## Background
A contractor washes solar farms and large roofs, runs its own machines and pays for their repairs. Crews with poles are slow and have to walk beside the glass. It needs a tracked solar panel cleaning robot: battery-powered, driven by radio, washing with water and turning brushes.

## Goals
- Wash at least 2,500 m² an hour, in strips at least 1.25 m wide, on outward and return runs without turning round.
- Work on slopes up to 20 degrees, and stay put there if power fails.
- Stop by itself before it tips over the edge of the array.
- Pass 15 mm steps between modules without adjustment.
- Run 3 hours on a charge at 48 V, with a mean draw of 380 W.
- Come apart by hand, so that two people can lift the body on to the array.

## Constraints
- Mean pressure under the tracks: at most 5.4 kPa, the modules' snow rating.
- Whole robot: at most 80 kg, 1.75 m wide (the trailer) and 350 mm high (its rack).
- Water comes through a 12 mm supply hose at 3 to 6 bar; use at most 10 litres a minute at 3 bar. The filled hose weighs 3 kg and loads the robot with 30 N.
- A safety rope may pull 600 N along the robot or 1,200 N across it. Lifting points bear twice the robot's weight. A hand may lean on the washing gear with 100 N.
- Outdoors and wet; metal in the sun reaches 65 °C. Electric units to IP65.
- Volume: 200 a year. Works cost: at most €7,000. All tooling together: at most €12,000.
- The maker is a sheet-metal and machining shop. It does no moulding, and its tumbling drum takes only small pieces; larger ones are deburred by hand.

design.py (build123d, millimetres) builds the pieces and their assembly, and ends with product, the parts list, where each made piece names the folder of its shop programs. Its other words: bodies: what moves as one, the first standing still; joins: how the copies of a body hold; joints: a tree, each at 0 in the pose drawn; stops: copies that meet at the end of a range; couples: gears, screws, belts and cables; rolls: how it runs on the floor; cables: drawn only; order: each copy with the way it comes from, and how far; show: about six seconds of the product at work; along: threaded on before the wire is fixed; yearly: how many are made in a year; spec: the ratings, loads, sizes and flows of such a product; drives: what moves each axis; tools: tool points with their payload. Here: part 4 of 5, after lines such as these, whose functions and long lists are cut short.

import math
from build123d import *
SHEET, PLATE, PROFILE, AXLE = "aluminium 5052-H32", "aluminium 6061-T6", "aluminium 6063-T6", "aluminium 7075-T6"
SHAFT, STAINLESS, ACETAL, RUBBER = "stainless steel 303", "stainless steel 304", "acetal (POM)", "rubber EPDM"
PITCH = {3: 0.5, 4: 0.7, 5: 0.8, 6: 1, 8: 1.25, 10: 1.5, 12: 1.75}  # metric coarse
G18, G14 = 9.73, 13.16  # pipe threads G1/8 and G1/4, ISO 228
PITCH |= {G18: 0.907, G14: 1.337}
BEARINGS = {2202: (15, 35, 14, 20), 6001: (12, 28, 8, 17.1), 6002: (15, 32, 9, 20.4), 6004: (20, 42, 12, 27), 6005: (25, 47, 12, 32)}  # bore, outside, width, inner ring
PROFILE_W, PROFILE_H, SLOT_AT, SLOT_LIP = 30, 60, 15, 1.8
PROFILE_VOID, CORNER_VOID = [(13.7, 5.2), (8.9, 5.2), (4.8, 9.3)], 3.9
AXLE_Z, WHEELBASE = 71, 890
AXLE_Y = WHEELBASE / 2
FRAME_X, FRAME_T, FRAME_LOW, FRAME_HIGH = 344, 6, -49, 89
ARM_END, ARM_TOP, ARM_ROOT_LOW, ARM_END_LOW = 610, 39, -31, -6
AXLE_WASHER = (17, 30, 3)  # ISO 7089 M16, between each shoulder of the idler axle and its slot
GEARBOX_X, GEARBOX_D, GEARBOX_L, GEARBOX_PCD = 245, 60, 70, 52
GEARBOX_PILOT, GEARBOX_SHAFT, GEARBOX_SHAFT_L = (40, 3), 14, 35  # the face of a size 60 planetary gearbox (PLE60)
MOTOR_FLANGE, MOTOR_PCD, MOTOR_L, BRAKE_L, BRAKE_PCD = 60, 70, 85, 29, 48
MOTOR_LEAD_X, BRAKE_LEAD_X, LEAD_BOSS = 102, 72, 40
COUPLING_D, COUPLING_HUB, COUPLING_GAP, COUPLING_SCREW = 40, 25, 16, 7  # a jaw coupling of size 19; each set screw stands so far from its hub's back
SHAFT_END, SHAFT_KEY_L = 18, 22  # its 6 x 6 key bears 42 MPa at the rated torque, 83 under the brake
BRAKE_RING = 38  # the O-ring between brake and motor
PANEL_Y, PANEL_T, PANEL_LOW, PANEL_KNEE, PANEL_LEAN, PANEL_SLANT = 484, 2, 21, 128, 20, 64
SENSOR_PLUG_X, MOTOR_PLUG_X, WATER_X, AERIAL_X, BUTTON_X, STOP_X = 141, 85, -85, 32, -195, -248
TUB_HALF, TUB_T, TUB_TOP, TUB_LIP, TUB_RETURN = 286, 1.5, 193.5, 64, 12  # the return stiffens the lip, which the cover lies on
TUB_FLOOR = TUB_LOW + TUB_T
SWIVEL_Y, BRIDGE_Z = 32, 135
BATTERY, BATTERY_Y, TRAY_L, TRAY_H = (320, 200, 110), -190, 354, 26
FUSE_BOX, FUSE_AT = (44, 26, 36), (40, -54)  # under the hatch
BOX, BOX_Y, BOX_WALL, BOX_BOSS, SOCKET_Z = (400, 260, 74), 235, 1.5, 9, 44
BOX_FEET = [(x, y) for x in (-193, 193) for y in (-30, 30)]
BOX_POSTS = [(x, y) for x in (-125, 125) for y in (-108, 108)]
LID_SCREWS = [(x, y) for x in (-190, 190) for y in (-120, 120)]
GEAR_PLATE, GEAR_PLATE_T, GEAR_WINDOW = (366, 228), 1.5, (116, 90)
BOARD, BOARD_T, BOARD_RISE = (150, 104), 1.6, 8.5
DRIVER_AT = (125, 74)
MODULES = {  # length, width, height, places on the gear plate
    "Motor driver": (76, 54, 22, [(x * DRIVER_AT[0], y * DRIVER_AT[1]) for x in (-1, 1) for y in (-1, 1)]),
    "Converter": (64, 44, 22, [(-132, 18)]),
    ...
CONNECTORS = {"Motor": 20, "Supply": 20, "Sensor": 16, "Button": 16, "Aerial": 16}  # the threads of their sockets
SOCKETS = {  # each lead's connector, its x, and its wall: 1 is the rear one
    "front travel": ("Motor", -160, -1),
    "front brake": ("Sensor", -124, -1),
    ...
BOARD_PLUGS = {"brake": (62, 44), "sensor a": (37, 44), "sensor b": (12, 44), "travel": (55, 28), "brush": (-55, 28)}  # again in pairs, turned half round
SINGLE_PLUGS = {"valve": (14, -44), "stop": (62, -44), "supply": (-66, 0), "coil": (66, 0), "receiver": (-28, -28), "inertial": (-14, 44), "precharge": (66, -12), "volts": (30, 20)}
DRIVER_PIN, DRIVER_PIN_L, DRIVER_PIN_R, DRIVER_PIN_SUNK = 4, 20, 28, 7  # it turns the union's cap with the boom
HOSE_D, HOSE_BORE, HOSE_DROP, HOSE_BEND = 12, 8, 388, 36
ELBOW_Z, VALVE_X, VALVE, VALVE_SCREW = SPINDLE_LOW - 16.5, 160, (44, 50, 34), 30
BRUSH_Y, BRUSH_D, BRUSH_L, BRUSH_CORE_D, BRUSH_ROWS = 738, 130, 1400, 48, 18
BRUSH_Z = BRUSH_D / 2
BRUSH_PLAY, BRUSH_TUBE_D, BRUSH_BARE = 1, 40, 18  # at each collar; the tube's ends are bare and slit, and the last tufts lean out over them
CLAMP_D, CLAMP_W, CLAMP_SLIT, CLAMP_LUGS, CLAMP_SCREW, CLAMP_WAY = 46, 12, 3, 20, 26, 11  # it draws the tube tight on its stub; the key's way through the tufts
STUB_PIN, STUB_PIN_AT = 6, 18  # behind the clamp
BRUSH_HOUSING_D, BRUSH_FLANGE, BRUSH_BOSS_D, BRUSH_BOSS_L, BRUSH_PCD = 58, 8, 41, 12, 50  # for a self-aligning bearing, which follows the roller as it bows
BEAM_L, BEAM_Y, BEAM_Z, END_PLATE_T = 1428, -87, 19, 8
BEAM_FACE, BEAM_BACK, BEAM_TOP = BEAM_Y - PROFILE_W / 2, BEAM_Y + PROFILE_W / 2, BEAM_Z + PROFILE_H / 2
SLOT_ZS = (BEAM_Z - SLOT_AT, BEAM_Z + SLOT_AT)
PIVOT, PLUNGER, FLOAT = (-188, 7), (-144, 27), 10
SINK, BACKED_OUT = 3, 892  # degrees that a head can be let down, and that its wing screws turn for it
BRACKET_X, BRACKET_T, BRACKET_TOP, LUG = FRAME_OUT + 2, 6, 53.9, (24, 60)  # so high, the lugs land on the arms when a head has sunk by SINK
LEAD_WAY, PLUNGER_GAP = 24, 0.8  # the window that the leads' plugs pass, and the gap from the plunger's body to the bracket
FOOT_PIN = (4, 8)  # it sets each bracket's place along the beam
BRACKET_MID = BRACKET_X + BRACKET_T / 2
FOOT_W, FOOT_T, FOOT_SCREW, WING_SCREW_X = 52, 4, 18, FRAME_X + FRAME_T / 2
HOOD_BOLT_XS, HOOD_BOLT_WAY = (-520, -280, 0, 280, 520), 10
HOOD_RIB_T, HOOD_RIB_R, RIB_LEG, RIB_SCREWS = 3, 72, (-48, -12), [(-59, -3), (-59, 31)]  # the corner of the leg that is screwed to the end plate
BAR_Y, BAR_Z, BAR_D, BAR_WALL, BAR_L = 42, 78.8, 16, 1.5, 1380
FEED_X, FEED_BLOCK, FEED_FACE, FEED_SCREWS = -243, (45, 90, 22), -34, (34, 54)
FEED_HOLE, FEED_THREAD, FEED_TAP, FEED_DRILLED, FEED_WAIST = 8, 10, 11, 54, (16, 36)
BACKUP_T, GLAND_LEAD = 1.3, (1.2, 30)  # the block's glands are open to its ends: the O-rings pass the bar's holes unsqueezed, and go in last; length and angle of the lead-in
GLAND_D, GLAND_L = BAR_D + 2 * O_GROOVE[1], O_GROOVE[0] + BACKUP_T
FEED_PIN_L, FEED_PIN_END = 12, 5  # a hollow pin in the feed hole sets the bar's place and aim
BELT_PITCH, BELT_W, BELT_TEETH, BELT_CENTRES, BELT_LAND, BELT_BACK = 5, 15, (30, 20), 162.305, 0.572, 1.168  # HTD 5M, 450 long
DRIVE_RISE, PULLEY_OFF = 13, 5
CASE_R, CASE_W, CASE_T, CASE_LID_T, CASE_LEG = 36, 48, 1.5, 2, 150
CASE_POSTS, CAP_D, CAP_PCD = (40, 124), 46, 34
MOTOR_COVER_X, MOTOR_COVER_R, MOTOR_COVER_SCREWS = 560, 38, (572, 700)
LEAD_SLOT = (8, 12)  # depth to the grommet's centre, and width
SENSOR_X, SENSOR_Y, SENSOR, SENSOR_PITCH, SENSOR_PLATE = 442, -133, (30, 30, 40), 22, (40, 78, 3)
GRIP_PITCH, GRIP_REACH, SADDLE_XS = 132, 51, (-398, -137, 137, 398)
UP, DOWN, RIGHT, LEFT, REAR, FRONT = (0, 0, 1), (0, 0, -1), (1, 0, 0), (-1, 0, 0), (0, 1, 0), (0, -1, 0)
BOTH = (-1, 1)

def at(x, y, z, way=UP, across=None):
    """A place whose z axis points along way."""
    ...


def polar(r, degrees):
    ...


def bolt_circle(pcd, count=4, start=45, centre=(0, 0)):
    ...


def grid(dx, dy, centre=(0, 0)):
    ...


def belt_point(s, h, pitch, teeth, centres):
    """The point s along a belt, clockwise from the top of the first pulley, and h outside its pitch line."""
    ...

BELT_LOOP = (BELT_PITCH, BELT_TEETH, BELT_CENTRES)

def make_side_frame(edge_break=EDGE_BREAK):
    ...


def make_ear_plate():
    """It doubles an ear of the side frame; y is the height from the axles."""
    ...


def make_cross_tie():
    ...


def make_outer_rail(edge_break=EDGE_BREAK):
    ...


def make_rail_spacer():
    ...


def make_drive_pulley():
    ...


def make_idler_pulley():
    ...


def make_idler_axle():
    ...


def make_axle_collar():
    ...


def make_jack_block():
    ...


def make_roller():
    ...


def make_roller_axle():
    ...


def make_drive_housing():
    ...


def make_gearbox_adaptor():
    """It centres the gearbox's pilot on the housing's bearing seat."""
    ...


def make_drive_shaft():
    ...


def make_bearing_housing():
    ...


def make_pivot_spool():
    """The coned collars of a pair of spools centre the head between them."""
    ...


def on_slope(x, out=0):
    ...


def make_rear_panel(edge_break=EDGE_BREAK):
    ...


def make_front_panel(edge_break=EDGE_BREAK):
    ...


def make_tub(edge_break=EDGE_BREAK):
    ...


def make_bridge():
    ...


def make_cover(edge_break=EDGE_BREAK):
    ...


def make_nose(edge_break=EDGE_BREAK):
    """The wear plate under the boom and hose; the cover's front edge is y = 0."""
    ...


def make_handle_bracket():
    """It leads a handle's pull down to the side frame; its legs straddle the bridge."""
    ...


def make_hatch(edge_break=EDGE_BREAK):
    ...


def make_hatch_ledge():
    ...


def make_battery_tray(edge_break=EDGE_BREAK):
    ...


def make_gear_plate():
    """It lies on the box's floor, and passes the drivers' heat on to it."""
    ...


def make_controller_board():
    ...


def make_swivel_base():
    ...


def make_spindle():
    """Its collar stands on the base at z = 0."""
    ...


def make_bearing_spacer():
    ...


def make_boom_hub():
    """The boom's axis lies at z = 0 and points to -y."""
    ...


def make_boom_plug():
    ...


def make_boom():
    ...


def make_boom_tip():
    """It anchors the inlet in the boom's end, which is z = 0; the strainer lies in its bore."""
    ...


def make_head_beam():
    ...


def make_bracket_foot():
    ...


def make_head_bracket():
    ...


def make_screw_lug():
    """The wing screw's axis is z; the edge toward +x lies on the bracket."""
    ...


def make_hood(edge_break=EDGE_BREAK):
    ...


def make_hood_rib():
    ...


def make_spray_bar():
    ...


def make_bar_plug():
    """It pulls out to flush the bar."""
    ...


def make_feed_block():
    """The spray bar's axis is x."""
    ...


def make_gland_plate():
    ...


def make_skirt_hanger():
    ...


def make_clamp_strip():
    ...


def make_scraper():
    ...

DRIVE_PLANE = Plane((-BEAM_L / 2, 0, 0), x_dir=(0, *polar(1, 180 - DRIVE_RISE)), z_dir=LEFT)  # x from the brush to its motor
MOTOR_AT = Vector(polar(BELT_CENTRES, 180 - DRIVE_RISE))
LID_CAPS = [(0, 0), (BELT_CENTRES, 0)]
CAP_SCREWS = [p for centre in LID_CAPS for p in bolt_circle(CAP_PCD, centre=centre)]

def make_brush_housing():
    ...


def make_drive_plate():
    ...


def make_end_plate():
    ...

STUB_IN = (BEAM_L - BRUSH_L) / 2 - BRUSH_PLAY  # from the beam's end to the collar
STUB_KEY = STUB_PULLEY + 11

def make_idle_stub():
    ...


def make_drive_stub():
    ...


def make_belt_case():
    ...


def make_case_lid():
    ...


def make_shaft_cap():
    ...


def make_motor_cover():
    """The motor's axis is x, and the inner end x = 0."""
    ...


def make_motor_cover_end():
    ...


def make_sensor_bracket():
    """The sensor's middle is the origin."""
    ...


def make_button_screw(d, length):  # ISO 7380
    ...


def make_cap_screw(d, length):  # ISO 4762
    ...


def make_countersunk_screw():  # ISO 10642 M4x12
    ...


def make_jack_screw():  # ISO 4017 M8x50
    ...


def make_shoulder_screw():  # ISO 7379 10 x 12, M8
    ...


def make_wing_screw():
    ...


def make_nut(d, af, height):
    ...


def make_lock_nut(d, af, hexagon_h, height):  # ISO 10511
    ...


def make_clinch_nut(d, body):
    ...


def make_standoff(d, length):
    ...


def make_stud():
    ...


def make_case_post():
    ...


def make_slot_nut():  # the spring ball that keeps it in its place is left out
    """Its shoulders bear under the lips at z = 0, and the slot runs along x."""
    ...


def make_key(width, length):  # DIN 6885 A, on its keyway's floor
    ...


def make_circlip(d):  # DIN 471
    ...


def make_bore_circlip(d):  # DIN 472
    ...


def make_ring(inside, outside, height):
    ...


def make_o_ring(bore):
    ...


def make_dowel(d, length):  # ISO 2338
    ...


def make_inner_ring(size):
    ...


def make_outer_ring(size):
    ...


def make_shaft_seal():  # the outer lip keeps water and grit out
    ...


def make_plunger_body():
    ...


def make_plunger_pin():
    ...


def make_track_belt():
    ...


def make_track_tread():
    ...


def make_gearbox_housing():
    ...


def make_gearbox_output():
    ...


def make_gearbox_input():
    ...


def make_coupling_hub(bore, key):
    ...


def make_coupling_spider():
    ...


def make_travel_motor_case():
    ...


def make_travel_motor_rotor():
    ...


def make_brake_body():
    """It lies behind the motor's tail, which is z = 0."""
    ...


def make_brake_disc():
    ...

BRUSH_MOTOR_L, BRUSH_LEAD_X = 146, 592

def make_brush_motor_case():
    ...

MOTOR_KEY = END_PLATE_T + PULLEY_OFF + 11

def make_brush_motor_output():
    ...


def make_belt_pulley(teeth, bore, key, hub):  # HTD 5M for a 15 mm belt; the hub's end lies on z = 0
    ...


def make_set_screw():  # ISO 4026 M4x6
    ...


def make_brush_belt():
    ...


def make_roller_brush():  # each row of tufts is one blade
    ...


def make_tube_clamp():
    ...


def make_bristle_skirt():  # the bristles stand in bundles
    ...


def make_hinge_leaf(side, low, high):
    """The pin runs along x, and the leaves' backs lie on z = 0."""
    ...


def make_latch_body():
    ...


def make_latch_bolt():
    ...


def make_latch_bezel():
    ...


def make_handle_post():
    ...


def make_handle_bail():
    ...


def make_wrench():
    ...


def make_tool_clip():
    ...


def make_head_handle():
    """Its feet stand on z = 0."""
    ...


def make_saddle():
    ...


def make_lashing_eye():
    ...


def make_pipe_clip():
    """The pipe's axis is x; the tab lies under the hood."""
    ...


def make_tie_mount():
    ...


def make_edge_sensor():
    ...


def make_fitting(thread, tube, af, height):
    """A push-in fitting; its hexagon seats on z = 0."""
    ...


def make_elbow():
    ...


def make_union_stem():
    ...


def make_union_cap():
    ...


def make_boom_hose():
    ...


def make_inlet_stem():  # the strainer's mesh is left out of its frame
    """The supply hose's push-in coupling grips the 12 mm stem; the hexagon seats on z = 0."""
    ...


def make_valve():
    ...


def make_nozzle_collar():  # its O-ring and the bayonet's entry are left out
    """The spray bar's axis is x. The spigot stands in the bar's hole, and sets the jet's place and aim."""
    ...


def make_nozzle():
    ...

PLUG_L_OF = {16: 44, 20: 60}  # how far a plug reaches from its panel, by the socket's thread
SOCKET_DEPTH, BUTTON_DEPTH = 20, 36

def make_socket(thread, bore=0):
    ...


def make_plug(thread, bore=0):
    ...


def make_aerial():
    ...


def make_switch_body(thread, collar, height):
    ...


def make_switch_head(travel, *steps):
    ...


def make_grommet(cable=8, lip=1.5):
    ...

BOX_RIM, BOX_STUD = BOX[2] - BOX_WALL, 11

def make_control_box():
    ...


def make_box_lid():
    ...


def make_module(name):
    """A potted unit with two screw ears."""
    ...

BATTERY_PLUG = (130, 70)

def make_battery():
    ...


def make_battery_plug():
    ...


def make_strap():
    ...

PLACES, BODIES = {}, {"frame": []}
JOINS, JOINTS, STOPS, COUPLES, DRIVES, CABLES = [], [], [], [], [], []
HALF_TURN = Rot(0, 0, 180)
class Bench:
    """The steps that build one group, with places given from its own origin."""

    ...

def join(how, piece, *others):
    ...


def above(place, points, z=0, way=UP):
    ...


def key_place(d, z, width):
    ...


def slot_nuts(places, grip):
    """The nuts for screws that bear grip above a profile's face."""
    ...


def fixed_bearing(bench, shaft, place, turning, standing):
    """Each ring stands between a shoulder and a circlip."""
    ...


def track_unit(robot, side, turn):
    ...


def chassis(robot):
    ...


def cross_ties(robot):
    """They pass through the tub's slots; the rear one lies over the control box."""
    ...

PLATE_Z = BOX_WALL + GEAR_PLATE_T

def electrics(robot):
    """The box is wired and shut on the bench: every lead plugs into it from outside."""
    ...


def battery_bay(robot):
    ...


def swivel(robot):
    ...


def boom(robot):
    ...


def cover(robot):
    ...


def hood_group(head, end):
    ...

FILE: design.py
def brush_drive(head, end):
    brush, motor = f"{end} brush", f"{end} brush motor"
    plane, outer = DRIVE_PLANE.location, DRIVE_PLANE.location * Pos(0, 0, END_PLATE_T)
    x, y = belt_point(0, 0, *BELT_LOOP)  # both pulleys stand with a gap on a tooth of the belt
    brush_turn = Rot(0, 0, math.degrees(math.atan2(y, x)))
    x, y = belt_point(BELT_PITCH * math.ceil(BELT_CENTRES / BELT_PITCH + 2), 0, *BELT_LOOP)
    motor_turn = Rot(0, 0, math.degrees(math.atan2(y, x - BELT_CENTRES)))
    axis = plane * brush_turn

    roller = head.aside(body=brush)
    tube = roller.put("Roller brush", axis * Pos(0, 0, -BEAM_L / 2))
    ends = [axis * Pos(0, 0, -STUB_IN), axis * Pos(0, 0, STUB_IN - BEAM_L) * Rot(180, 0, 0)]
    for piece, place, seat in zip(("Drive stub", "Idle stub"), ends, (plane, at(BEAM_L / 2, 0, 0, RIGHT))):
        grip, journal = place * Pos(0, 0, -BRUSH_PLAY - CLAMP_W / 2), roller.aside()
        clamp = roller.put("Tube clamp", grip, travel=20)
        stub = journal.put(piece, place)
        fixed_bearing(journal, stub, seat, brush, head.body)
        roller.mount(f"{end} {piece.lower()}", journal, Bench(place).way(UP), 50)
        if piece == "Drive stub":
            join("press", stub, roller.put("Spring pin", place * at(-BRUSH_TUBE_D / 2, 0, -STUB_PIN_AT, RIGHT), travel=90))
        roller.put("Button screw M5x20", grip * at(CLAMP_SCREW, CLAMP_LUGS / 2, 0, REAR), travel=BRUSH_D / 2 + 10)  # drawn tight once both end plates are on
        join("clamp", tube, clamp, stub)
    head.mount(f"{end} roller", roller, DOWN, 150)
    head.put("End plate", at(BEAM_L / 2, 0, 0, RIGHT))
    head.put("Drive plate", plane, travel=60)
    head.screw("Button screw M8x30", *[at(s * (BEAM_L / 2 + END_PLATE_T), BEAM_Y, z, (s, 0, 0)) for s in BOTH for z in SLOT_ZS])
    head.screw("Button screw M5x16", *[at(s * (BEAM_L / 2 + END_PLATE_T), y, z, (s, 0, 0)) for s in BOTH for y, z in RIB_SCREWS])
    head.screw("Cap screw M4x14", *above(outer, bolt_circle(BRUSH_PCD)), *above(at(BEAM_L / 2, 0, 0, RIGHT), bolt_circle(BRUSH_PCD), END_PLATE_T))

    seat = plane * Pos(BELT_CENTRES, 0, 0)
    case, output = head.copy("Brush motor case", seat), head.copy("Brush motor output", seat * motor_turn, motor)
    head.step([case, output], None, 0, path=[head.way((50, 0, 0)), head.way((0, -100, 0))])
    fixings = bolt_circle(GEARBOX_PCD, centre=(BELT_CENTRES, 0))
    head.put("Large washer", *above(outer, fixings), travel=10)
    head.screw("Button screw M5x16", *above(outer, fixings, 1))
    pulleys = []
    for size, place, body, d, key, z in (("Brush", axis, brush, 14, 5, STUB_KEY - STUB_IN), ("Motor", seat * motor_turn, motor, 12, 4, MOTOR_KEY)):
        head.put(f"Key {key}x20", place * key_place(d, z, key), way=Bench(place).way(RIGHT), travel=10, body=body)
        pulleys.append(head.put(f"{size} pulley", place * Pos(0, 0, END_PLATE_T + PULLEY_OFF), body=body))
        head.put("Set screw", place * at(0, d / 2 - 0.01 + 6, END_PLATE_T + PULLEY_OFF + 4, REAR), travel=15, body=body)
    belt = head.put("Brush belt", outer * Pos(0, 0, PULLEY_OFF + 18), in_place="wound")  # endless: it goes on with the two pulleys
    head.put("Case post", *above(outer, [(x, 0) for x in CASE_POSTS]), travel=50)
    guard, lid = head.aside(), outer * Pos(0, 0, CASE_W)
    join("weld", guard.put("Case lid", lid), guard.put("Belt case", outer, way=RIGHT))  # TIG
    guard.put("Shaft cap", *above(lid, LID_CAPS, CASE_LID_T))
    guard.screw("Button screw M4x10", *above(lid, CAP_SCREWS, CASE_LID_T + CASE_T))
    guard.put("Lock nut M4", *above(lid, CAP_SCREWS, 0, DOWN), travel=15)
    head.mount(f"{end} belt case", guard, LEFT, 60)
    head.screw("Button screw M5x10", *above(lid, [(x, 0) for x in CASE_POSTS], CASE_LID_T))
    shell = head.aside(Pos(-MOTOR_COVER_X, MOTOR_AT.X, MOTOR_AT.Y))
    cover, wall = shell.put("Motor cover", Location()), shell.put("Motor cover end", at(-CASE_T, 0, 0, RIGHT))
    join("weld", cover, wall)  # TIG
    join("snap", wall, shell.put("Lead grommet", at(-CASE_T, BEAM_FACE - 1 - LEAD_SLOT[0] - MOTOR_AT.X, BEAM_Z - MOTOR_AT.Y, RIGHT), travel=10))
    away, lift = DRIVE_PLANE.x_dir, Vector(0, *polar(1, 90 - DRIVE_RISE))  # its mouth is lifted over the motor
    head.steps += [{"group": f"{end} motor cover", "steps": shell.steps}, {"put": [f"@{end} motor cover"], "path": [head.way(tuple(v)) for v in (36 * away, 6 * lift, 100 * away)]}]
    head.screw("Button screw M5x8", *MOTOR_COVER_FIXINGS)

    head.joint(brush, (0, 0, 0), RIGHT)
    head.joint(motor, (-BEAM_L / 2, MOTOR_AT.X, MOTOR_AT.Y), RIGHT)
    COUPLES.append({"follows": motor, "drive": brush, "between": pulleys[::-1], "belt": belt})
    DRIVES.append({"joint": brush, "by": [case, output], "rated": 5.4, "peak": 13, "speed": 1714})  # 0.57 N m at 3000 rpm, 7:1 and 30:20, 90 %


MOTOR_COVER_FIXINGS = [at(-x, BEAM_Y, BEAM_TOP + CASE_T) for x in MOTOR_COVER_SCREWS]


def brush_head(robot, end, turn, frames):
    name = f"{end} float"
    head = robot.aside(turn * Pos(0, BRUSH_Y, BRUSH_Z), name)
    face = at(0, BEAM_FACE, BEAM_Z, FRONT)
    feet = above(face, [p for s in BOTH for p in grid(2 * FOOT_SCREW, 2 * SLOT_AT, (s * BRACKET_MID, 0))], FOOT_T)
    grip = above(face, [(s * GRIP_PITCH / 2, SLOT_AT) for s in BOTH], 12)
    saddles = above(face, [(x, s * SLOT_AT) for x in SADDLE_XS for s in BOTH], 2)
    sensors = [at(x, BEAM_Y, BEAM_TOP + SENSOR_PLATE[2]) for s in BOTH for x, _ in grid(SENSOR_PITCH, 0, (s * SENSOR_X, 0))[::2]]
    head.put("Head beam", at(0, BEAM_Y, BEAM_Z, RIGHT))
    head.put("Slot nut", *slot_nuts(feet, FOOT_T), *slot_nuts(grip, 12), *slot_nuts(saddles, 2), *slot_nuts(sensors, SENSOR_PLATE[2]), *slot_nuts(MOTOR_COVER_FIXINGS, CASE_T), way=RIGHT, travel=BEAM_L)
    hooks, lugs, backed_out = {}, {}, {}
    for s in BOTH:
        bracket = head.aside()
        foot = bracket.put("Bracket foot", face * Pos(s * BRACKET_MID, 0, 0))
        hooks[s] = bracket.put("Head bracket", at(s * BRACKET_MID - BRACKET_T / 2, *PIVOT, RIGHT), way=FRONT)
        lugs[s] = bracket.put("Screw lug", at(s * WING_SCREW_X, PLUNGER[0], BRACKET_TOP - BRACKET_T * (s > 0), (0, 0, s), (s, 0, 0)), way=UP)
        join("weld", hooks[s], foot, lugs[s])  # TIG fillets, kept clear of the thread
        join("press", foot, bracket.put("Foot pin", face * at(s * BRACKET_MID, 0, FOOT_T, DOWN), travel=15))
        head.mount(f"{end} bracket {(s + 3) // 2}", bracket, FRONT, 30)
    head.screw("Button screw M5x12", *feet)
    head.put("Head handle", face * Pos(0, SLOT_AT, 0))
    head.screw("Button screw M5x20", *grip)
    head.mount(f"{end} hood", hood_group(head, end), REAR, 30)
    head.put("Button screw M5x8", *[at(x, BEAM_Y + PROFILE_VOID[0][0], BEAM_Z, FRONT) for x in HOOD_BOLT_XS])
    brush_drive(head, end)
    head.put("Cable saddle", *above(face, [(x, 0) for x in SADDLE_XS]))
    head.screw("Button screw M5x10", *saddles)
    for s in BOTH:
        sensor = head.aside(Pos(s * SENSOR_X, SENSOR_Y, BEAM_TOP))
        sensor.put("Sensor bracket", Location())
        sensor.put("Edge sensor", Location(), way=DOWN)
        sensor.screw("Button screw M3x8", *above(Location(), grid(SENSOR_PITCH, SENSOR_PITCH), SENSOR_PLATE[2]))
        head.mount(f"{end} sensor {(s + 3) // 2}", sensor, UP, 100)
    head.screw("Button screw M5x10", *sensors)
    robot.mount(f"{end} head", head, Bench(turn).way(REAR), 120)

    head.steps = robot.steps
    for s, frame in zip(BOTH, frames):
        lock = f"{end} plunger {(s + 3) // 2}"
        plunger, place = head.aside(body="frame"), at(s * (BRACKET_X - PLUNGER_GAP - 20), *PLUNGER, (-s, 0, 0))
        _, pin = plunger.unit({"Plunger body": "frame", "Plunger pin": lock}, place)
        plunger.put("Plunger nut", at(s * FRAME_X, *PLUNGER, (-s, 0, 0)), way=(s, 0, 0), travel=25)
        head.mount(lock, plunger, (-s, 0, 0), 25)
        plunger.aside(place).joint(lock, (0, 0, 0), UP, kind="slide", range=[0, 6])
        setting, tip = f"{end} wing screw {(s + 3) // 2}", (s * WING_SCREW_X, PLUNGER[0], AXLE_Z + ARM_TOP - BRUSH_Z)
        screw = head.put("Wing screw", Pos(*tip) * Pos(0, 0, 20), travel=25, body=setting)
        head.joint(setting, tip, UP, kind="screw", pitch=PITCH[6], range=[0, 360 * (BRACKET_TOP - tip[2] + 1) / PITCH[6]], comes_out=True, holds_by=[screw, lugs[s]])  # its nylon patch keeps the setting
        backed_out[setting] = BACKED_OUT
    # The head lies on its wing screws, with the bristles just touching: backed out 1.2 turns, they sink the bristles 5 into the glass
    head.joint(name, (0, *PIVOT), RIGHT, on="frame", range=[-SINK, FLOAT], after=backed_out, holds_by="load")
    STOPS.extend([{"joint": name, "at": -SINK, "between": [lugs[s], frame]}, {"joint": name, "at": FLOAT, "between": [hooks[s], pin]}])

    head.put("Sensor plug", *[OFF_PANEL * on_slope(s * SENSOR_PLUG_X) for s in BOTH], travel=15, body="frame")
    head.put("Motor plug", OFF_PANEL * on_slope(MOTOR_PLUG_X), travel=15, body="frame")
    head.put("Water plug", OFF_PANEL * on_slope(WATER_X), travel=15, body="frame")

    # The leads and the hose loop across the float joint
    tip = lambda x, out: (OFF_PANEL * on_slope(x, out)).position
    run = lambda d, finish, x, reach, *rest: head.cable(d, finish, tip(x, reach), tip(x, reach + 4.5 * d), *rest, bodies=["frame"] * 2 + [name] * len(rest))
    along, thin = BEAM_FACE - 9, BEAM_FACE - 16.5
    run(8, "black rubber", MOTOR_PLUG_X, PLUG_L_OF[20], (180, along, 90), (180, along, BEAM_Z), (0, along, BEAM_Z), (-BRACKET_MID, along, BEAM_Z), (-BRUSH_LEAD_X, along, BEAM_Z))
    run(8, "black plastic", WATER_X, PLUG_L_OF[20], (FEED_X, BEAM_FACE - 25, BAR_Z), (FEED_X, FEED_FACE - 20, BAR_Z))
    for s in BOTH:
        run(5, "black rubber", s * SENSOR_PLUG_X, PLUG_L_OF[16], (s * 240, thin, BEAM_Z), (s * 405, thin, BEAM_Z), (s * (SENSOR_X - SENSOR[0] / 2), thin - 4, BEAM_Z))


OFF_PANEL = Pos(0, PANEL_Y - BRUSH_Y, -BRUSH_Z)


def harness(robot):  # leads and hoses inside the tub and the control box
    z, wall, black, grey, red = TUB_FLOOR + SOCKET_Z, BOX[1] / 2, "black rubber", "grey plastic", "red plastic"
    board, box = TUB_FLOOR + PLATE_Z + BOARD_RISE + BOARD_T, lambda x, y, h: (x, BOX_Y + y, h)
    top = {name: TUB_FLOOR + PLATE_Z + size[2] for name, size in MODULES.items()}
    behind = lambda s, x, depth, d: [Bench(HALF_TURN if s < 0 else Location()).point(*(Pos(0, PANEL_Y, 0) * on_slope(x, -k)).position) for k in (depth, depth + 4 * d)]
    socket = lambda s, x, d: behind(s, x, SOCKET_DEPTH, d)
    lane = lambda x, h, y: [(x, -335, h), (x, y, h)]  # past the battery
    arch = lambda d, finish, a, b, h: robot.cable(d, finish, box(*a), box(*a[:2], h), box(*b[:2], h), box(*b))
    on_board = lambda x, y, h=z: [(x, y, h), (x, y, board)]
    on_module = lambda name, x, y, h: [(x, y, h), (x, y, top[name])]
    terminal = lambda x, s, side: [(x, s * (DRIVER_AT[1] + 6), z - 10), (side * DRIVER_AT[0] + math.copysign(15, x - side * DRIVER_AT[0]), s * (DRIVER_AT[1] + 6), z - 10)]

    def lead(name, d, *corners):
        """To its plug on the box."""
        kind, x, s = SOCKETS[name]
        tail = wall + PLUG_L_OF[CONNECTORS[kind]]
        robot.cable(d, black, *corners, box(x, s * (tail + 3.8 * d), z), box(x, s * tail, z))

    def inside(name, d, *corners, finish=grey):
        """On from the back of its socket."""
        _, x, s = SOCKETS[name]
        robot.cable(d, finish, box(x, s * (wall - SOCKET_DEPTH), z), *[box(*c) for c in corners])

    motor, brake, right = AXLE_Y - LEAD_BOSS, AXLE_Y - 36, 240
    lead("front travel", 8, (-MOTOR_LEAD_X, -motor, AXLE_Z), (-MOTOR_LEAD_X, -380, AXLE_Z), *lane(-210, z, -40))
    lead("rear travel", 8, (MOTOR_LEAD_X, motor, AXLE_Z), (MOTOR_LEAD_X, 378, AXLE_Z), (right, 378, z), (right, 14, z))
    lead("front brake", 5, (-BRAKE_LEAD_X, -brake, AXLE_Z), (-BRAKE_LEAD_X, -360, AXLE_Z), (-190, -315, z), (-190, -50, z))
    lead("rear brake", 5, (BRAKE_LEAD_X, brake, AXLE_Z), (BRAKE_LEAD_X, 388, AXLE_Z), (BRAKE_LEAD_X, 388, 112), (46, 428, 112))
    lead("front sensor a", 5, *socket(-1, SENSOR_PLUG_X, 5), *lane(-204, 104, -40))
    lead("front sensor b", 5, *socket(-1, -SENSOR_PLUG_X, 5), *lane(186, 110, -25), (50, 42, 110))
    lead("rear sensor a", 5, *socket(1, SENSOR_PLUG_X, 5), (110, 395, 122), (10, 395, 122), (10, 428, 106))
    lead("rear sensor b", 5, *socket(1, -SENSOR_PLUG_X, 5), (-160, 428, 110))
    lead("front aerial", 3, *socket(-1, AERIAL_X, 3), (-60, -400, 150), *lane(-186, 104, -55))
    lead("rear aerial", 3, *socket(1, AERIAL_X, 3), (0, 415, 150), (-70, 415, 150))
    lead("front brush", 8, *socket(-1, MOTOR_PLUG_X, 8), (-40, -375, 118), (218, -360, 84), (218, -25, z))
    lead("rear brush", 8, *socket(1, MOTOR_PLUG_X, 8), (20, 427, 133), (-30, 456, 133))
    lead("buttons", 5, *behind(-1, BUTTON_X + 3, BUTTON_DEPTH, 5), *lane(202, 110, -10), (84, 42, 110))
    robot.cable(5, black, *behind(-1, STOP_X, BUTTON_DEPTH, 5), *behind(-1, BUTTON_X - 3, BUTTON_DEPTH, 5)[::-1])  # its cores run on in the power button's lead
    lead("valve", 5, (VALVE_X - VALVE[0] / 2, SWIVEL_Y - 15, 176), (105, SWIVEL_Y - 15, 176), (92, -30, 176), (92, -30, 110))
    fuse_y, fuse_z = FUSE_AT[1] + FUSE_BOX[1] / 2, TUB_FLOOR + FUSE_BOX[2] / 2
    lead("supply", 8, (FUSE_AT[0] - 12, fuse_y, fuse_z), (FUSE_AT[0] - 12, fuse_y + 20, fuse_z))
    plug_y, plug_z = BATTERY_Y + BATTERY[1] / 2 + 32, TUB_FLOOR + TUB_T + BATTERY_PLUG[1]
    for finish, off in ((red, 5), ("black plastic", -5)):
        x, y = BATTERY_PLUG[0] + off, fuse_y + 23 + off
        robot.cable(5, finish, (x, plug_y, plug_z), (x, y - 8, plug_z), (x - 25, y, fuse_z), (FUSE_AT[0] + 10 - off, y, fuse_z), (FUSE_AT[0] + 10 - off, fuse_y, fuse_z))

    for end, s in (("rear", 1), ("front", -1)):
        for name, h in (("brake", z), ("sensor a", z + 6), ("sensor b", z + 12)):
            inside(f"{end} {name}", 4, (SOCKETS[f"{end} {name}"][1], s * 96, z), *on_board(*(s * v for v in BOARD_PLUGS[name]), h))
        inside(f"{end} aerial", 3, (SOCKETS[f"{end} aerial"][1], s * 98, z), *on_module("Receiver", -132 + 8 * s, -26, z + 14))
        for name in ("travel", "brush"):  # each driver's signal and power leads
            px, py = (s * v for v in BOARD_PLUGS[name])
            side = math.copysign(1, px)
            arch(4, grey, (px, py, board), (side * 98, s * 56, top["Motor driver"]), 64)
            arch(5, red, (114 + 9 * side + 4 * s, -24 + 6 * s, top["Distribution block"]), (side * 152, s * 62, top["Motor driver"]), 85 + 3 * s - 5 * side)
    inside("front travel", 6, *terminal(-160, -1, -1), finish=black)
    inside("front brush", 6, (120, -DRIVER_AT[1] - 16, z - 10), finish=black)
    inside("rear travel", 6, (160, -92, z), (182, -60, z), *terminal(182, 1, 1), finish=black)
    inside("rear brush", 6, *terminal(-30, 1, -1), finish=black)
    inside("valve", 4, (16, -96, z), *on_board(*SINGLE_PLUGS["valve"]))
    inside("buttons", 4, (84, -96, z), *on_board(*SINGLE_PLUGS["stop"]))
    inside("buttons", 4, (84, -96, z), *on_module("Distribution block", 97, -30, 76), finish=red)
    inside("supply", 5, (-20, -90, z), (0, -50, 88), *on_module("Contactor", 124, 30, 88), finish=red)
    inside("supply", 5, (-20, -90, z), (30, -70, 92), *on_module("Distribution block", 112, -31, 92), finish="black plastic")
    arch(5, red, (106, 22, top["Contactor"]), (106, -16, top["Distribution block"]), 80)
    arch(3, red, (128, 16, top["Contactor"]), (159, 8, top["Precharge relay"]), 74)
    arch(3, red, (159, -8, top["Precharge relay"]), (133, -24, top["Distribution block"]), 70)
    arch(4, red, (96, -16, top["Distribution block"]), (-150, 8, top["Converter"]), 76)
    arch(4, red, (-112, 18, top["Converter"]), (*SINGLE_PLUGS["supply"], board), 66)
    arch(4, grey, (*SINGLE_PLUGS["coil"], board), (99, 30, top["Contactor"]), 76)
    arch(3, grey, (*SINGLE_PLUGS["precharge"], board), (154, 0, top["Precharge relay"]), 70)
    arch(3, grey, (*SINGLE_PLUGS["volts"], board), (96, -23, top["Distribution block"]), 64)
    arch(4, grey, (*SINGLE_PLUGS["receiver"], board), (-116, -20, top["Receiver"]), 56)
    arch(4, grey, (*SINGLE_PLUGS["inertial"], board), (-8, 85, top["Inertial sensor"]), 54)
    port = VALVE[1] / 2 + 10
    robot.cable(10, "blue plastic", (0, SWIVEL_Y + 27, ELBOW_Z), (0, 125, ELBOW_Z), (VALVE_X, 125, ELBOW_Z), (VALVE_X, SWIVEL_Y + port, ELBOW_Z))
    robot.cable(8, "blue plastic", *socket(-1, WATER_X, 8), (205, -360, 135), (205, -110, ELBOW_Z), (VALVE_X - 11, -50, ELBOW_Z), (VALVE_X - 11, SWIVEL_Y - port, ELBOW_Z))
    robot.cable(8, "blue plastic", *socket(1, WATER_X, 8), (WATER_X, 330, 135), (240, 200, ELBOW_Z), (240, -36, ELBOW_Z), (VALVE_X + 11, -36, ELBOW_Z), (VALVE_X + 11, SWIVEL_Y - port, ELBOW_Z))


robot = Bench()
chassis(robot)
electrics(robot)
cross_ties(robot)
right_frame, right_pulley = track_unit(robot, "right", Location())
left_frame, left_pulley = track_unit(robot, "left", HALF_TURN)
battery_bay(robot)
swivel(robot)
harness(robot)
cover(robot)
boom(robot)
brush_head(robot, "rear", Location(), (left_frame, right_frame))
brush_head(robot, "front", HALF_TURN, (right_frame, left_frame))


def copies(name, piece):
    return [place * piece for place in PLACES[name]]


if __name__ == "__main__":
    assembly = Compound(children=[
        *copies("Tub", make_tub()),  # Tub
        *copies("Rear panel", make_rear_panel()),  # Rear panel
        *copies("Front panel", make_front_panel()),  # Front panel
        *copies("Bridge", make_bridge()),  # Bridge
        *copies("Side frame", make_side_frame()),  # Side frame
        *copies("Ear plate", make_ear_plate()),  # Ear plate
        *copies("Cross tie", make_cross_tie()),  # Cross tie
        *copies("Outer rail", make_outer_rail()),  # Outer rail
        *copies("Rail spacer", make_rail_spacer()),  # Rail spacer
        *copies("Drive pulley", make_drive_pulley()),  # Drive pulley
        *copies("Idler pulley", make_idler_pulley()),  # Idler pulley
        *copies("Idler axle", make_idler_axle()),  # Idler axle
        *copies("Axle collar", make_axle_collar()),  # Axle collar
        *copies("Jack block", make_jack_block()),  # Jack block
        *copies("Roller", make_roller()),  # Roller
        *copies("Roller axle", make_roller_axle()),  # Roller axle
        *copies("Drive housing", make_drive_housing()),  # Drive housing
        *copies("Gearbox adaptor", make_gearbox_adaptor()),  # Gearbox adaptor
        *copies("Drive shaft", make_drive_shaft()),  # Drive shaft
        *copies("Bearing housing", make_bearing_housing()),  # Bearing housing
        *copies("Pivot spool", make_pivot_spool()),  # Pivot spool
        *copies("Gear plate", make_gear_plate()),  # Gear plate
        *copies("Controller board", make_controller_board()),  # Controller board
        *copies("Battery tray", make_battery_tray()),  # Battery tray
        *copies("Swivel base", make_swivel_base()),  # Swivel base
        *copies("Spindle", make_spindle()),  # Spindle
        *copies("Bearing spacer", make_bearing_spacer()),  # Bearing spacer
        *copies("Boom hub", make_boom_hub()),  # Boom hub
        *copies("Boom plug", make_boom_plug()),  # Boom plug
        *copies("Boom", make_boom()),  # Boom
        *copies("Boom tip", make_boom_tip()),  # Boom tip
        *copies("Cover", make_cover()),  # Cover
        *copies("Hatch ledge", make_hatch_ledge()),  # Hatch ledge
        *copies("Nose", make_nose()),  # Nose
        *copies("Handle bracket", make_handle_bracket()),  # Handle bracket
        *copies("Hatch", make_hatch()),  # Hatch
        *copies("Head beam", make_head_beam()),  # Head beam
        *copies("Bracket foot", make_bracket_foot()),  # Bracket foot
        *copies("Head bracket", make_head_bracket()),  # Head bracket
        *copies("Screw lug", make_screw_lug()),  # Screw lug
        *copies("Hood", make_hood()),  # Hood
        *copies("Hood rib", make_hood_rib()),  # Hood rib
        *copies("Spray bar", make_spray_bar()),  # Spray bar
        *copies("Feed block", make_feed_block()),  # Feed block
        *copies("Gland plate", make_gland_plate()),  # Gland plate
        *copies("Bar plug", make_bar_plug()),  # Bar plug
        *copies("Skirt hanger", make_skirt_hanger()),  # Skirt hanger
        *copies("Clamp strip", make_clamp_strip()),  # Clamp strip
        *copies("Scraper", make_scraper()),  # Scraper
        *copies("Drive stub", make_drive_stub()),  # Drive stub
        *copies("Idle stub", make_idle_stub()),  # Idle stub
        *copies("Brush housing", make_brush_housing()),  # Brush housing
        *copies("End plate", make_end_plate()),  # End plate
        *copies("Drive plate", make_drive_plate()),  # Drive plate
        *copies("Belt case", make_belt_case()),  # Belt case
        *copies("Case lid", make_case_lid()),  # Case lid
        *copies("Shaft cap", make_shaft_cap()),  # Shaft cap
        *copies("Motor cover", make_motor_cover()),  # Motor cover
        *copies("Motor cover end", make_motor_cover_end()),  # Motor cover end
        *copies("Sensor bracket", make_sensor_bracket()),  # Sensor bracket
        *copies("Track belt", make_track_belt()),  # Track belt
        *copies("Track tread", make_track_tread()),  # Track tread

        *copies("Gearbox housing", make_gearbox_housing()),  # Gearbox housing
        *copies("Gearbox output", make_gearbox_output()),  # Gearbox output
        *copies("Gearbox input", make_gearbox_input()),  # Gearbox input
        *copies("Coupling hub", make_coupling_hub(GEARBOX_SHAFT, 5)),  # Coupling hub
        *copies("Shaft hub", make_coupling_hub(SHAFT_END, 6)),  # Shaft hub
        *copies("Coupling spider", make_coupling_spider()),  # Coupling spider
        *copies("Travel motor case", make_travel_motor_case()),  # Travel motor case
        *copies("Travel motor rotor", make_travel_motor_rotor()),  # Travel motor rotor
        *copies("Brake body", make_brake_body()),  # Brake body
        *copies("Brake disc", make_brake_disc()),  # Brake disc
        *copies("Brush motor case", make_brush_motor_case()),  # Brush motor case
        *copies("Brush motor output", make_brush_motor_output()),  # Brush motor output
        *copies("Brush pulley", make_belt_pulley(BELT_TEETH[0], 14, 5, 33)),  # Brush pulley
        *copies("Motor pulley", make_belt_pulley(BELT_TEETH[1], 12, 4, 24)),  # Motor pulley
        *copies("Brush belt", make_brush_belt()),  # Brush belt
        *copies("Roller brush", make_roller_brush()),  # Roller brush
        *copies("Tube clamp", make_tube_clamp()),  # Tube clamp
        *copies("Bristle skirt", make_bristle_skirt()),  # Bristle skirt
        *copies("Inner ring 2202", make_inner_ring(2202)),  # Inner ring 2202
        *copies("Outer ring 2202", make_outer_ring(2202)),  # Outer ring 2202
        *copies("Inner ring 6001", make_inner_ring(6001)),  # Inner ring 6001
        *copies("Outer ring 6001", make_outer_ring(6001)),  # Outer ring 6001
        *copies("Inner ring 6002", make_inner_ring(6002)),  # Inner ring 6002
        *copies("Outer ring 6002", make_outer_ring(6002)),  # Outer ring 6002
        *copies("Inner ring 6004", make_inner_ring(6004)),  # Inner ring 6004
        *copies("Outer ring 6004", make_outer_ring(6004)),  # Outer ring 6004
        *copies("Inner ring 6005", make_inner_ring(6005)),  # Inner ring 6005
        *copies("Outer ring 6005", make_outer_ring(6005)),  # Outer ring 6005
        *copies("Shaft seal", make_shaft_seal()),  # Shaft seal
        *copies("Brake O-ring", make_o_ring(BRAKE_RING)),  # Brake O-ring
        *copies("Feed O-ring", make_o_ring(BAR_D)),  # Feed O-ring
        *copies("Backup ring", make_ring(BAR_D, GLAND_D, BACKUP_T)),  # Backup ring
        *copies("Plug O-ring", make_o_ring(10.5)),  # Plug O-ring
        *copies("Circlip 12", make_circlip(12)),  # Circlip 12
        *copies("Circlip 15", make_circlip(15)),  # Circlip 15
        *copies("Circlip 20", make_circlip(20)),  # Circlip 20
        *copies("Circlip 25", make_circlip(25)),  # Circlip 25
        *copies("Bore circlip 35", make_bore_circlip(35)),  # Bore circlip 35
        *copies("Bore circlip 42", make_bore_circlip(42)),  # Bore circlip 42
        *copies("Key 4x14", make_key(4, 14)),  # Key 4x14
        *copies("Key 4x20", make_key(4, 20)),  # Key 4x20
        *copies("Key 5x20", make_key(5, 20)),  # Key 5x20
        *copies("Key 5x25", make_key(5, 25)),  # Key 5x25
        *copies("Key 6x22", make_key(6, SHAFT_KEY_L)),  # Key 6x22
        *copies("Key 6x28", make_key(6, 28)),  # Key 6x28
        *copies("Spring pin", make_ring(3.6, STUB_PIN, BRUSH_TUBE_D)),  # Spring pin
        *copies("Driver pin", make_ring(2.4, DRIVER_PIN, DRIVER_PIN_L)),  # Driver pin
        *copies("Feed pin", make_ring(5, FEED_HOLE, FEED_PIN_L)),  # Feed pin
        *copies("Foot pin", make_dowel(*FOOT_PIN)),  # Foot pin
        *copies("Plunger body", make_plunger_body()),  # Plunger body
        *copies("Plunger pin", make_plunger_pin()),  # Plunger pin
        *copies("Shoulder screw", make_shoulder_screw()),  # Shoulder screw
        *copies("Wing screw", make_wing_screw()),  # Wing screw
        *copies("Hinge fixed leaf", make_hinge_leaf(1, -20, 4.8)),  # Hinge fixed leaf
        *copies("Hinge moving leaf", make_hinge_leaf(-1, 5, 20)),  # Hinge moving leaf
        *copies("Latch body", make_latch_body()),  # Latch body
        *copies("Latch bolt", make_latch_bolt()),  # Latch bolt
        *copies("Latch bezel", make_latch_bezel()),  # Latch bezel
        *copies("Handle post", make_handle_post()),  # Handle post
        *copies("Handle bail", make_handle_bail()),  # Handle bail
        *copies("Wrench", make_wrench()),  # Wrench
        *copies("Tool clip", make_tool_clip()),  # Tool clip
        *copies("Head handle", make_head_handle()),  # Head handle
        *copies("Cable saddle", make_saddle()),  # Cable saddle
        *copies("Lashing eye", make_lashing_eye()),  # Lashing eye
        *copies("Pipe clip", make_pipe_clip()),  # Pipe clip
        *copies("Tie mount", make_tie_mount()),  # Tie mount
        *copies("Edge sensor", make_edge_sensor()),  # Edge sensor
        *copies("Union stem", make_union_stem()),  # Union stem
        *copies("Union cap", make_union_cap()),  # Union cap
        *copies("Union fitting", make_fitting(G14, HOSE_D, 19, 23)),  # Union fitting
        *copies("Feed fitting", make_fitting(G18, 8, 13, 20)),  # Feed fitting
        *copies("Elbow", make_elbow()),  # Elbow
        *copies("Boom hose", make_boom_hose()),  # Boom hose
        *copies("Inlet stem", make_inlet_stem()),  # Inlet stem
        *copies("Water valve", make_valve()),  # Water valve
        *copies("Nozzle collar", make_nozzle_collar()),  # Nozzle collar
        *copies("Nozzle", make_nozzle()),  # Nozzle
        *copies("Sensor socket", make_socket(16)),  # Sensor socket
        *copies("Sensor plug", make_plug(16)),  # Sensor plug
        *copies("Motor socket", make_socket(20)),  # Motor socket
        *copies("Motor plug", make_plug(20)),  # Motor plug
        *copies("Supply socket", make_socket(20)),  # Supply socket
        *copies("Supply plug", make_plug(20)),  # Supply plug
        *copies("Button socket", make_socket(16)),  # Button socket
        *copies("Button plug", make_plug(16)),  # Button plug
        *copies("Aerial socket", make_socket(16)),  # Aerial socket
        *copies("Aerial plug", make_plug(16)),  # Aerial plug
        *copies("Water coupling", make_socket(20, 6)),  # Water coupling
        *copies("Water plug", make_plug(20, 6)),  # Water plug
        *copies("Aerial", make_aerial()),  # Aerial
        *copies("Power button body", make_switch_body(19, 22, 2)),  # Power button body
        *copies("Power button head", make_switch_head(2.5, (14.5, 2.3))),  # Power button head
        *copies("Stop button body", make_switch_body(22, 28, 8)),  # Stop button body
        *copies("Stop button head", make_switch_head(5, (14.5, 13), (30, 21))),  # Stop button head
        *copies("Panel nut M16", make_nut(16, 19, 4)),  # Panel nut M16
        *copies("Panel nut M19", make_nut(19, 22, 4)),  # Panel nut M19
        *copies("Panel nut M20", make_nut(20, 24, 4)),  # Panel nut M20
        *copies("Panel nut M22", make_nut(22, 26, 4)),  # Panel nut M22
        *copies("Lead grommet", make_grommet()),  # Lead grommet
        *copies("Control box", make_control_box()),  # Control box
        *copies("Box lid", make_box_lid()),  # Box lid
        *copies("Motor driver", make_module("Motor driver")),  # Motor driver
        *copies("Converter", make_module("Converter")),  # Converter
        *copies("Receiver", make_module("Receiver")),  # Receiver
        *copies("Inertial sensor", make_module("Inertial sensor")),  # Inertial sensor
        *copies("Contactor", make_module("Contactor")),  # Contactor
        *copies("Precharge relay", make_module("Precharge relay")),  # Precharge relay
        *copies("Distribution block", make_module("Distribution block")),  # Distribution block
        *copies("Fuse holder", make_module("Fuse holder")),  # Fuse holder
        *copies("Battery", make_battery()),  # Battery
        *copies("Battery plug", make_battery_plug()),  # Battery plug
        *copies("Battery strap", make_strap()),  # Battery strap
        *copies("Button screw M3x8", make_button_screw(3, 8)),  # Button screw M3x8
        *copies("Button screw M4x6", make_button_screw(4, 6)),  # Button screw M4x6
        *copies("Button screw M4x8", make_button_screw(4, 8)),  # Button screw M4x8
        *copies("Button screw M4x10", make_button_screw(4, 10)),  # Button screw M4x10
        *copies("Button screw M4x16", make_button_screw(4, 16)),  # Button screw M4x16
        *copies("Button screw M5x8", make_button_screw(5, 8)),  # Button screw M5x8
        *copies("Button screw M5x10", make_button_screw(5, 10)),  # Button screw M5x10
        *copies("Button screw M5x12", make_button_screw(5, 12)),  # Button screw M5x12
        *copies("Button screw M5x16", make_button_screw(5, 16)),  # Button screw M5x16
        *copies("Button screw M5x20", make_button_screw(5, 20)),  # Button screw M5x20
        *copies("Button screw M6x8", make_button_screw(6, 8)),  # Button screw M6x8
        *copies("Button screw M8x20", make_button_screw(8, 20)),  # Button screw M8x20
        *copies("Button screw M8x30", make_button_screw(8, 30)),  # Button screw M8x30
        *copies("Cap screw M3x35", make_cap_screw(3, 35)),  # Cap screw M3x35
        *copies("Cap screw M4x12", make_cap_screw(4, 12)),  # Cap screw M4x12
        *copies("Cap screw M4x14", make_cap_screw(4, 14)),  # Cap screw M4x14
        *copies("Cap screw M4x16", make_cap_screw(4, 16)),  # Cap screw M4x16
        *copies("Cap screw M5x25", make_cap_screw(5, 25)),  # Cap screw M5x25
        *copies("Cap screw M5x100", make_cap_screw(5, 100)),  # Cap screw M5x100
        *copies("Cap screw M10x30", make_cap_screw(10, 30)),  # Cap screw M10x30
        *copies("Hinge screw", make_countersunk_screw()),  # Hinge screw
        *copies("Jack screw", make_jack_screw()),  # Jack screw
        *copies("Set screw", make_set_screw()),  # Set screw
        *copies("Large washer", make_ring(5.3, 15, 1)),  # Large washer
        *copies("Axle washer", make_ring(*AXLE_WASHER)),  # Axle washer
        *copies("Nut M8", make_nut(8, 13, 6.8)),  # Nut M8
        *copies("Plunger nut", make_nut(12, 18, 6)),  # Plunger nut
        *copies("Lock nut M4", make_lock_nut(4, 7, 3.2, 5)),  # Lock nut M4
        *copies("Lock nut M5", make_lock_nut(5, 8, 4.7, 6.2)),  # Lock nut M5
        *copies("Clinch nut M4", make_clinch_nut(4, 7.9)),  # Clinch nut M4
        *copies("Clinch nut M5", make_clinch_nut(5, 8.7)),  # Clinch nut M5
        *copies("Board standoff", make_standoff(3, GEAR_PLATE_T + BOARD_RISE)),  # Board standoff
        *copies("Nose stud", make_stud()),  # Nose stud
        *copies("Plate stud", make_stud()),  # Plate stud
        *copies("Case post", make_case_post()),  # Case post
        *copies("Slot nut", make_slot_nut()),  # Slot nut
    ])

WHITE, ORANGE, GREY, DARK, BRIGHT, STEEL = "#f1f1ef paint", "#e39a36 paint", "#484b52 paint", "#25282c paint", "aluminium", "stainless steel"
BEARING_STEEL = "stainless steel 420"
GREY_ANODISED, BLACK_ANODISED = "#484b52 anodised", "#25282c anodised"


def made(folder, material, finish):
    return {"folder": folder, "material": material, "finish": finish}


def standard(name, finish=STEEL, material=STAINLESS):
    return {"bought": name, "material": material, "finish": finish}


def bought(name, material, finish, grams, **words):
    return {"bought": name, "material": material, "finish": finish, "grams": grams, **words}


def sealed_bearing(size, grams):
    bore, outside, width, _ = BEARINGS[size]
    return bought(f"deep groove ball bearing {size}-2RS, {bore} x {outside} x {width}, stainless", BEARING_STEEL, STEEL, grams)


def thread(d, start, end, male=False, pitch=None):
    return {"male": male, "d": d, "pitch": pitch or PITCH[d], "from": list(start), "to": list(end)}


def threads(d, start, end, places=((0, 0),), **words):
    return [thread(d, (x, y, start), (x, y, end), **words) for x, y in places]


def socket_threads(d):
    return threads(d, 0, -12, male=True, pitch=1.5) + threads(d - 4, 3, 12, male=True, pitch=1)


def plug_threads(d):
    return threads(d - 4, 3.5, 12, pitch=1)


def hub_thread(bore):
    return [thread(4, (0, bore / 2, COUPLING_SCREW), (0, COUPLING_D / 2, COUPLING_SCREW))]


SELF_ALIGNING = "self-aligning ball bearing 2202-2RS, 15 x 35 x 14, stainless"
NOZZLE = "clip-on nozzle for 16 mm pipe, 10 bar: snap-on saddle with spigot and O-ring; quarter-turn flat jet tip 0.8 mm, 110 degrees"
BOX_THREADS = threads(4, BOX_RIM, BOX_RIM - 10, LID_SCREWS) + threads(4, BOX_WALL, BOX_STUD, BOX_POSTS, male=True) + threads(5, 0, BOX_BOSS - 1.5, BOX_FEET)

product = {
    "name": "Tracked solar panel cleaning robot",
    "yearly": 200,
    "pieces": {
        "Tub": made("tub", SHEET, DARK),
        "Rear panel": made("rear_panel", SHEET, DARK),
        "Front panel": made("front_panel", SHEET, DARK),
        "Bridge": made("bridge", PROFILE, BLACK_ANODISED),
        "Side frame": made("side_frame", PLATE, GREY_ANODISED),
        "Ear plate": made("ear_plate", PLATE, GREY_ANODISED),
        "Cross tie": made("cross_tie", PLATE, BLACK_ANODISED),
        "Outer rail": made("outer_rail", PLATE, GREY_ANODISED),
        "Rail spacer": made("rail_spacer", PLATE, BRIGHT),
        "Drive pulley": made("drive_pulley", PROFILE, BRIGHT),
        "Idler pulley": made("idler_pulley", PROFILE, BRIGHT),
        "Idler axle": made("idler_axle", AXLE, BRIGHT),
        "Axle collar": made("axle_collar", PLATE, BRIGHT),
        "Jack block": made("jack_block", PLATE, GREY_ANODISED),
        "Roller": made("roller", PROFILE, BRIGHT),
        "Roller axle": made("roller_axle", AXLE, BRIGHT),
        "Drive housing": made("drive_housing", PLATE, GREY_ANODISED),
        "Gearbox adaptor": made("gearbox_adaptor", PLATE, GREY_ANODISED),
        "Drive shaft": made("drive_shaft", SHAFT, STEEL),
        "Bearing housing": made("bearing_housing", PLATE, GREY_ANODISED),
        "Pivot spool": made("pivot_spool", ACETAL, "black plastic"),
        "Gear plate": made("gear_plate", SHEET, BRIGHT),
        "Controller board": made("controller_board", "FR4", "green"),
        "Battery tray": made("battery_tray", SHEET, DARK),
        "Swivel base": made("swivel_base", PLATE, GREY_ANODISED),
        "Spindle": made("spindle", SHAFT, STEEL),
        "Bearing spacer": made("bearing_spacer", PLATE, BRIGHT),
        "Boom hub": made("boom_hub", PLATE, GREY_ANODISED),
        "Boom plug": made("boom_plug", PLATE, GREY_ANODISED),
        "Boom": made("boom", PROFILE, GREY_ANODISED),
        "Boom tip": made("boom_tip", PLATE, GREY_ANODISED),
        "Cover": made("cover", SHEET, WHITE),
        "Hatch ledge": made("hatch_ledge", SHEET, WHITE),
        "Nose": made("nose", SHEET, ORANGE),
        "Handle bracket": made("handle_bracket", SHEET, DARK),
        "Hatch": made("hatch", SHEET, WHITE),
        "Head beam": made("head_beam", PROFILE, BLACK_ANODISED),
        "Bracket foot": made("bracket_foot", SHEET, GREY),
        "Head bracket": made("head_bracket", SHEET, GREY),
        "Screw lug": made("screw_lug", SHEET, GREY),
        "Hood": made("hood", SHEET, WHITE),
        "Hood rib": made("hood_rib", SHEET, WHITE),
        "Spray bar": made("spray_bar", PROFILE, BLACK_ANODISED),
        "Feed block": made("feed_block", PLATE, BRIGHT),
        "Gland plate": made("gland_plate", STAINLESS, STEEL),
        "Bar plug": made("bar_plug", PLATE, BLACK_ANODISED),
        "Skirt hanger": made("skirt_hanger", STAINLESS, STEEL),
        "Clamp strip": made("clamp_strip", PROFILE, BLACK_ANODISED),
        "Scraper": made("scraper", RUBBER, "#b4b4b4 rubber"),
        "Drive stub": made("drive_stub", SHAFT, STEEL),
        "Idle stub": made("idle_stub", AXLE, BRIGHT),
        "Brush housing": made("brush_housing", PLATE, GREY_ANODISED),
        "End plate": made("end_plate", PLATE, GREY_ANODISED),
        "Drive plate": made("drive_plate", PLATE, GREY_ANODISED),
        "Belt case": made("belt_case", SHEET, GREY),
        "Case lid": made("case_lid", SHEET, GREY),
        "Shaft cap": made("shaft_cap", SHEET, GREY),
        "Motor cover": made("motor_cover", SHEET, GREY),
        "Motor cover end": made("motor_cover_end", SHEET, GREY),
        "Sensor bracket": made("sensor_bracket", SHEET, GREY),
        "Track belt": bought("T10 track, 90 wide, 2180 long, steel-corded polyurethane with guide rib and rubber face", "TPU", "#e8e8e4 plastic", 900, flexible=True),
        "Track tread": bought("T10 track, 90 wide, 2180 long, steel-corded polyurethane with guide rib and rubber face", "rubber NR", "#2b2b2b rubber", 1250, flexible=True),
        "Gearbox housing": bought("planetary gearbox 60 mm, 30:1, 40 N m, IP65", "steel C45", "black steel", 700, threads=threads(5, 0, -11, bolt_circle(GEARBOX_PCD)) + threads(4, -GEARBOX_L, 10 - GEARBOX_L, bolt_circle(MOTOR_PCD))),
        "Gearbox output": bought("planetary gearbox 60 mm, 30:1, 40 N m, IP65", "steel C45", STEEL, 340),
        "Gearbox input": bought("planetary gearbox 60 mm, 30:1, 40 N m, IP65", "steel C45", STEEL, 70),
        "Coupling hub": bought("hub of a jaw coupling 40 x 66, bore 14, keyway", "aluminium 7075-T6", BRIGHT, 85, threads=hub_thread(GEARBOX_SHAFT)),
        "Shaft hub": bought("hub of a jaw coupling 40 x 66, bore 18, keyway", "aluminium 7075-T6", BRIGHT, 78, threads=hub_thread(SHAFT_END)),
        "Coupling spider": bought("spider of a jaw coupling 40, 64 Shore D, 26 N m, 52 peak", "TPU", "green plastic", 12),
        "Travel motor case": bought("brushless motor 60 mm, 48 V, 200 W, 3000 rpm, 0.64 N m, Hall sensors, IP65", "aluminium 6061-T6", "black paint", 850, threads=threads(3, -MOTOR_L, 8 - MOTOR_L, bolt_circle(BRAKE_PCD, 3, 0))),
        "Travel motor rotor": bought("brushless motor 60 mm, 48 V, 200 W, 3000 rpm, 0.64 N m, Hall sensors, IP65", "steel C45", STEEL, 300),
        "Brake body": bought("spring-applied brake 1 N m, 24 V 8 W, bore 8, sealed IP65", "mild steel S235", "zinc steel", 320),
        "Brake disc": bought("spring-applied brake 1 N m, 24 V 8 W, bore 8, sealed IP65", "aluminium 6061-T6", "black", 25),
        "Brush motor case": bought("brushless planetary gear motor 60 mm, 48 V, 180 W, 7:1, 429 rpm, Hall sensors, IP65", "aluminium 6061-T6", "black paint", 1400, threads=threads(5, 0, -11, bolt_circle(GEARBOX_PCD))),
        "Brush motor output": bought("brushless planetary gear motor 60 mm, 48 V, 180 W, 7:1, 429 rpm, Hall sensors, IP65", "steel C45", STEEL, 330),
        "Brush pulley": bought("timing pulley HTD 5M, 30 teeth, 15 mm belt, bore 14, keyway", "aluminium 6061-T6", BRIGHT, 95, threads=[thread(4, (0, 7, 4), (0, 16.5, 4))]),
        "Motor pulley": bought("timing pulley HTD 5M, 20 teeth, 15 mm belt, bore 12, keyway", "aluminium 6061-T6", BRIGHT, 40, threads=[thread(4, (0, 6, 4), (0, 12, 4))]),
        "Brush belt": bought("timing belt round-tooth 5 mm, 15 wide, endless, 450 long, 90 teeth", "rubber", "black rubber", 23, flexible=True),
        "Roller brush": bought("tufted roller brush 130 x 1400, PA612 bristles in PP segments on an aluminium tube 40 x 1.5 with slit ends", "PA6", "#e4e4e4 plastic", 1850),
        "Tube clamp": bought("slit clamp collar for 40 mm tube, 12 wide, for M5", "aluminium 6061-T6", BLACK_ANODISED, 17, threads=[thread(5, (CLAMP_SCREW, -CLAMP_SLIT / 2, 0), (CLAMP_SCREW, -CLAMP_LUGS / 2, 0))]),
        "Bristle skirt": bought("strip brush 1424 x 55, nylon bristles", "PA6", "#dedede plastic", 150, flexible=True),
        "Inner ring 2202": bought(SELF_ALIGNING, BEARING_STEEL, STEEL, 15),
        "Outer ring 2202": bought(SELF_ALIGNING, BEARING_STEEL, STEEL, 45),
        "Inner ring 6001": sealed_bearing(6001, 5),
        "Outer ring 6001": sealed_bearing(6001, 17),
        "Inner ring 6002": sealed_bearing(6002, 8),
        "Outer ring 6002": sealed_bearing(6002, 23),
        "Inner ring 6004": sealed_bearing(6004, 17),
        "Outer ring 6004": sealed_bearing(6004, 52),
        "Inner ring 6005": sealed_bearing(6005, 21),
        "Outer ring 6005": sealed_bearing(6005, 59),
        "Shaft seal": bought("rotary shaft seal 25 x 35 x 7, type AS, nbr", "rubber NBR", "black rubber", 6),
        "Brake O-ring": standard("ORING 38x1.5", "black rubber", "rubber NBR"),
        "Feed O-ring": standard("ORING 16x1.5", "black rubber", RUBBER),
        "Backup ring": bought("back-up ring 16 x 18.3 x 1.3, endless", "PTFE", "white plastic", 0.2),
        "Plug O-ring": standard("ORING 10.5x1.5", "black rubber", RUBBER),
        "Circlip 12": bought("shaft circlip DIN 471 12 x 1, groove 11.5 x 1.1", "stainless spring steel 301", STEEL, 0.5, flexible=True),
        "Circlip 15": bought("shaft circlip DIN 471 15 x 1, groove 14.3 x 1.1", "stainless spring steel 301", STEEL, 0.7, flexible=True),
        "Circlip 20": bought("shaft circlip DIN 471 20 x 1.2, groove 19 x 1.3", "stainless spring steel 301", STEEL, 1.3, flexible=True),
        "Circlip 25": bought("shaft circlip DIN 471 25 x 1.2, groove 23.9 x 1.3", "stainless spring steel 301", STEEL, 1.9, flexible=True),
        "Bore circlip 35": bought("bore circlip DIN 472 35 x 1.5, groove 37 x 1.6", "stainless spring steel 301", STEEL, 3.5, flexible=True),
        "Bore circlip 42": bought("bore circlip DIN 472 42 x 1.75, groove 44.5 x 1.85", "stainless spring steel 301", STEEL, 5.4, flexible=True),
        "Key 4x14": bought("parallel key DIN6885 A 4 x 4 x 14", STAINLESS, STEEL, 1.7),
        "Key 4x20": bought("parallel key DIN6885 A 4 x 4 x 20", STAINLESS, STEEL, 2.4),
        "Key 5x20": bought("parallel key DIN6885 A 5 x 5 x 20", STAINLESS, STEEL, 3.7),
        "Key 5x25": bought("parallel key DIN6885 A 5 x 5 x 25", STAINLESS, STEEL, 4.7),
        "Key 6x22": bought("parallel key DIN6885 A 6 x 6 x 22", STAINLESS, STEEL, 5.9),
        "Key 6x28": bought("parallel key DIN6885 A 6 x 6 x 28", STAINLESS, STEEL, 7.5),
        "Spring pin": bought("spring pin ISO 8752 6 x 40", "stainless spring steel 301", STEEL, 5.6),
        "Driver pin": bought("spring pin ISO 8752 4 x 20", "stainless spring steel 301", STEEL, 1.2),
        "Feed pin": bought("spring pin ISO 8752 8 x 12", "stainless spring steel 301", STEEL, 2.8),
        "Foot pin": standard("ISO2338 4x8"),
        "Plunger body": bought("index plunger M12x1.5, pin 6, travel 6, with rest position", STAINLESS, "black steel", 16, threads=threads(12, -1, -20, male=True, pitch=1.5)),
        "Plunger pin": bought("index plunger M12x1.5, pin 6, travel 6, with rest position", STAINLESS, "black plastic", 16),
        "Shoulder screw": bought("shoulder screw 10 x 12, M8, ISO 7379", STAINLESS, STEEL, 22, threads=threads(8, 0, -13, male=True)),
        "Wing screw": bought("wing screw M6 x 20, with locking patch", STAINLESS, GREY, 15, threads=threads(6, 0, -20, male=True)),
        "Hinge fixed leaf": bought("torque hinge 40 x 40, 1.2 N m, for M4", "zinc", "black paint", 38),
        "Hinge moving leaf": bought("torque hinge 40 x 40, 1.2 N m, for M4", "zinc", "black paint", 27),
        "Latch body": bought("flush slam latch 22 x 38, spring bolt", "PA6", "black plastic", 10),
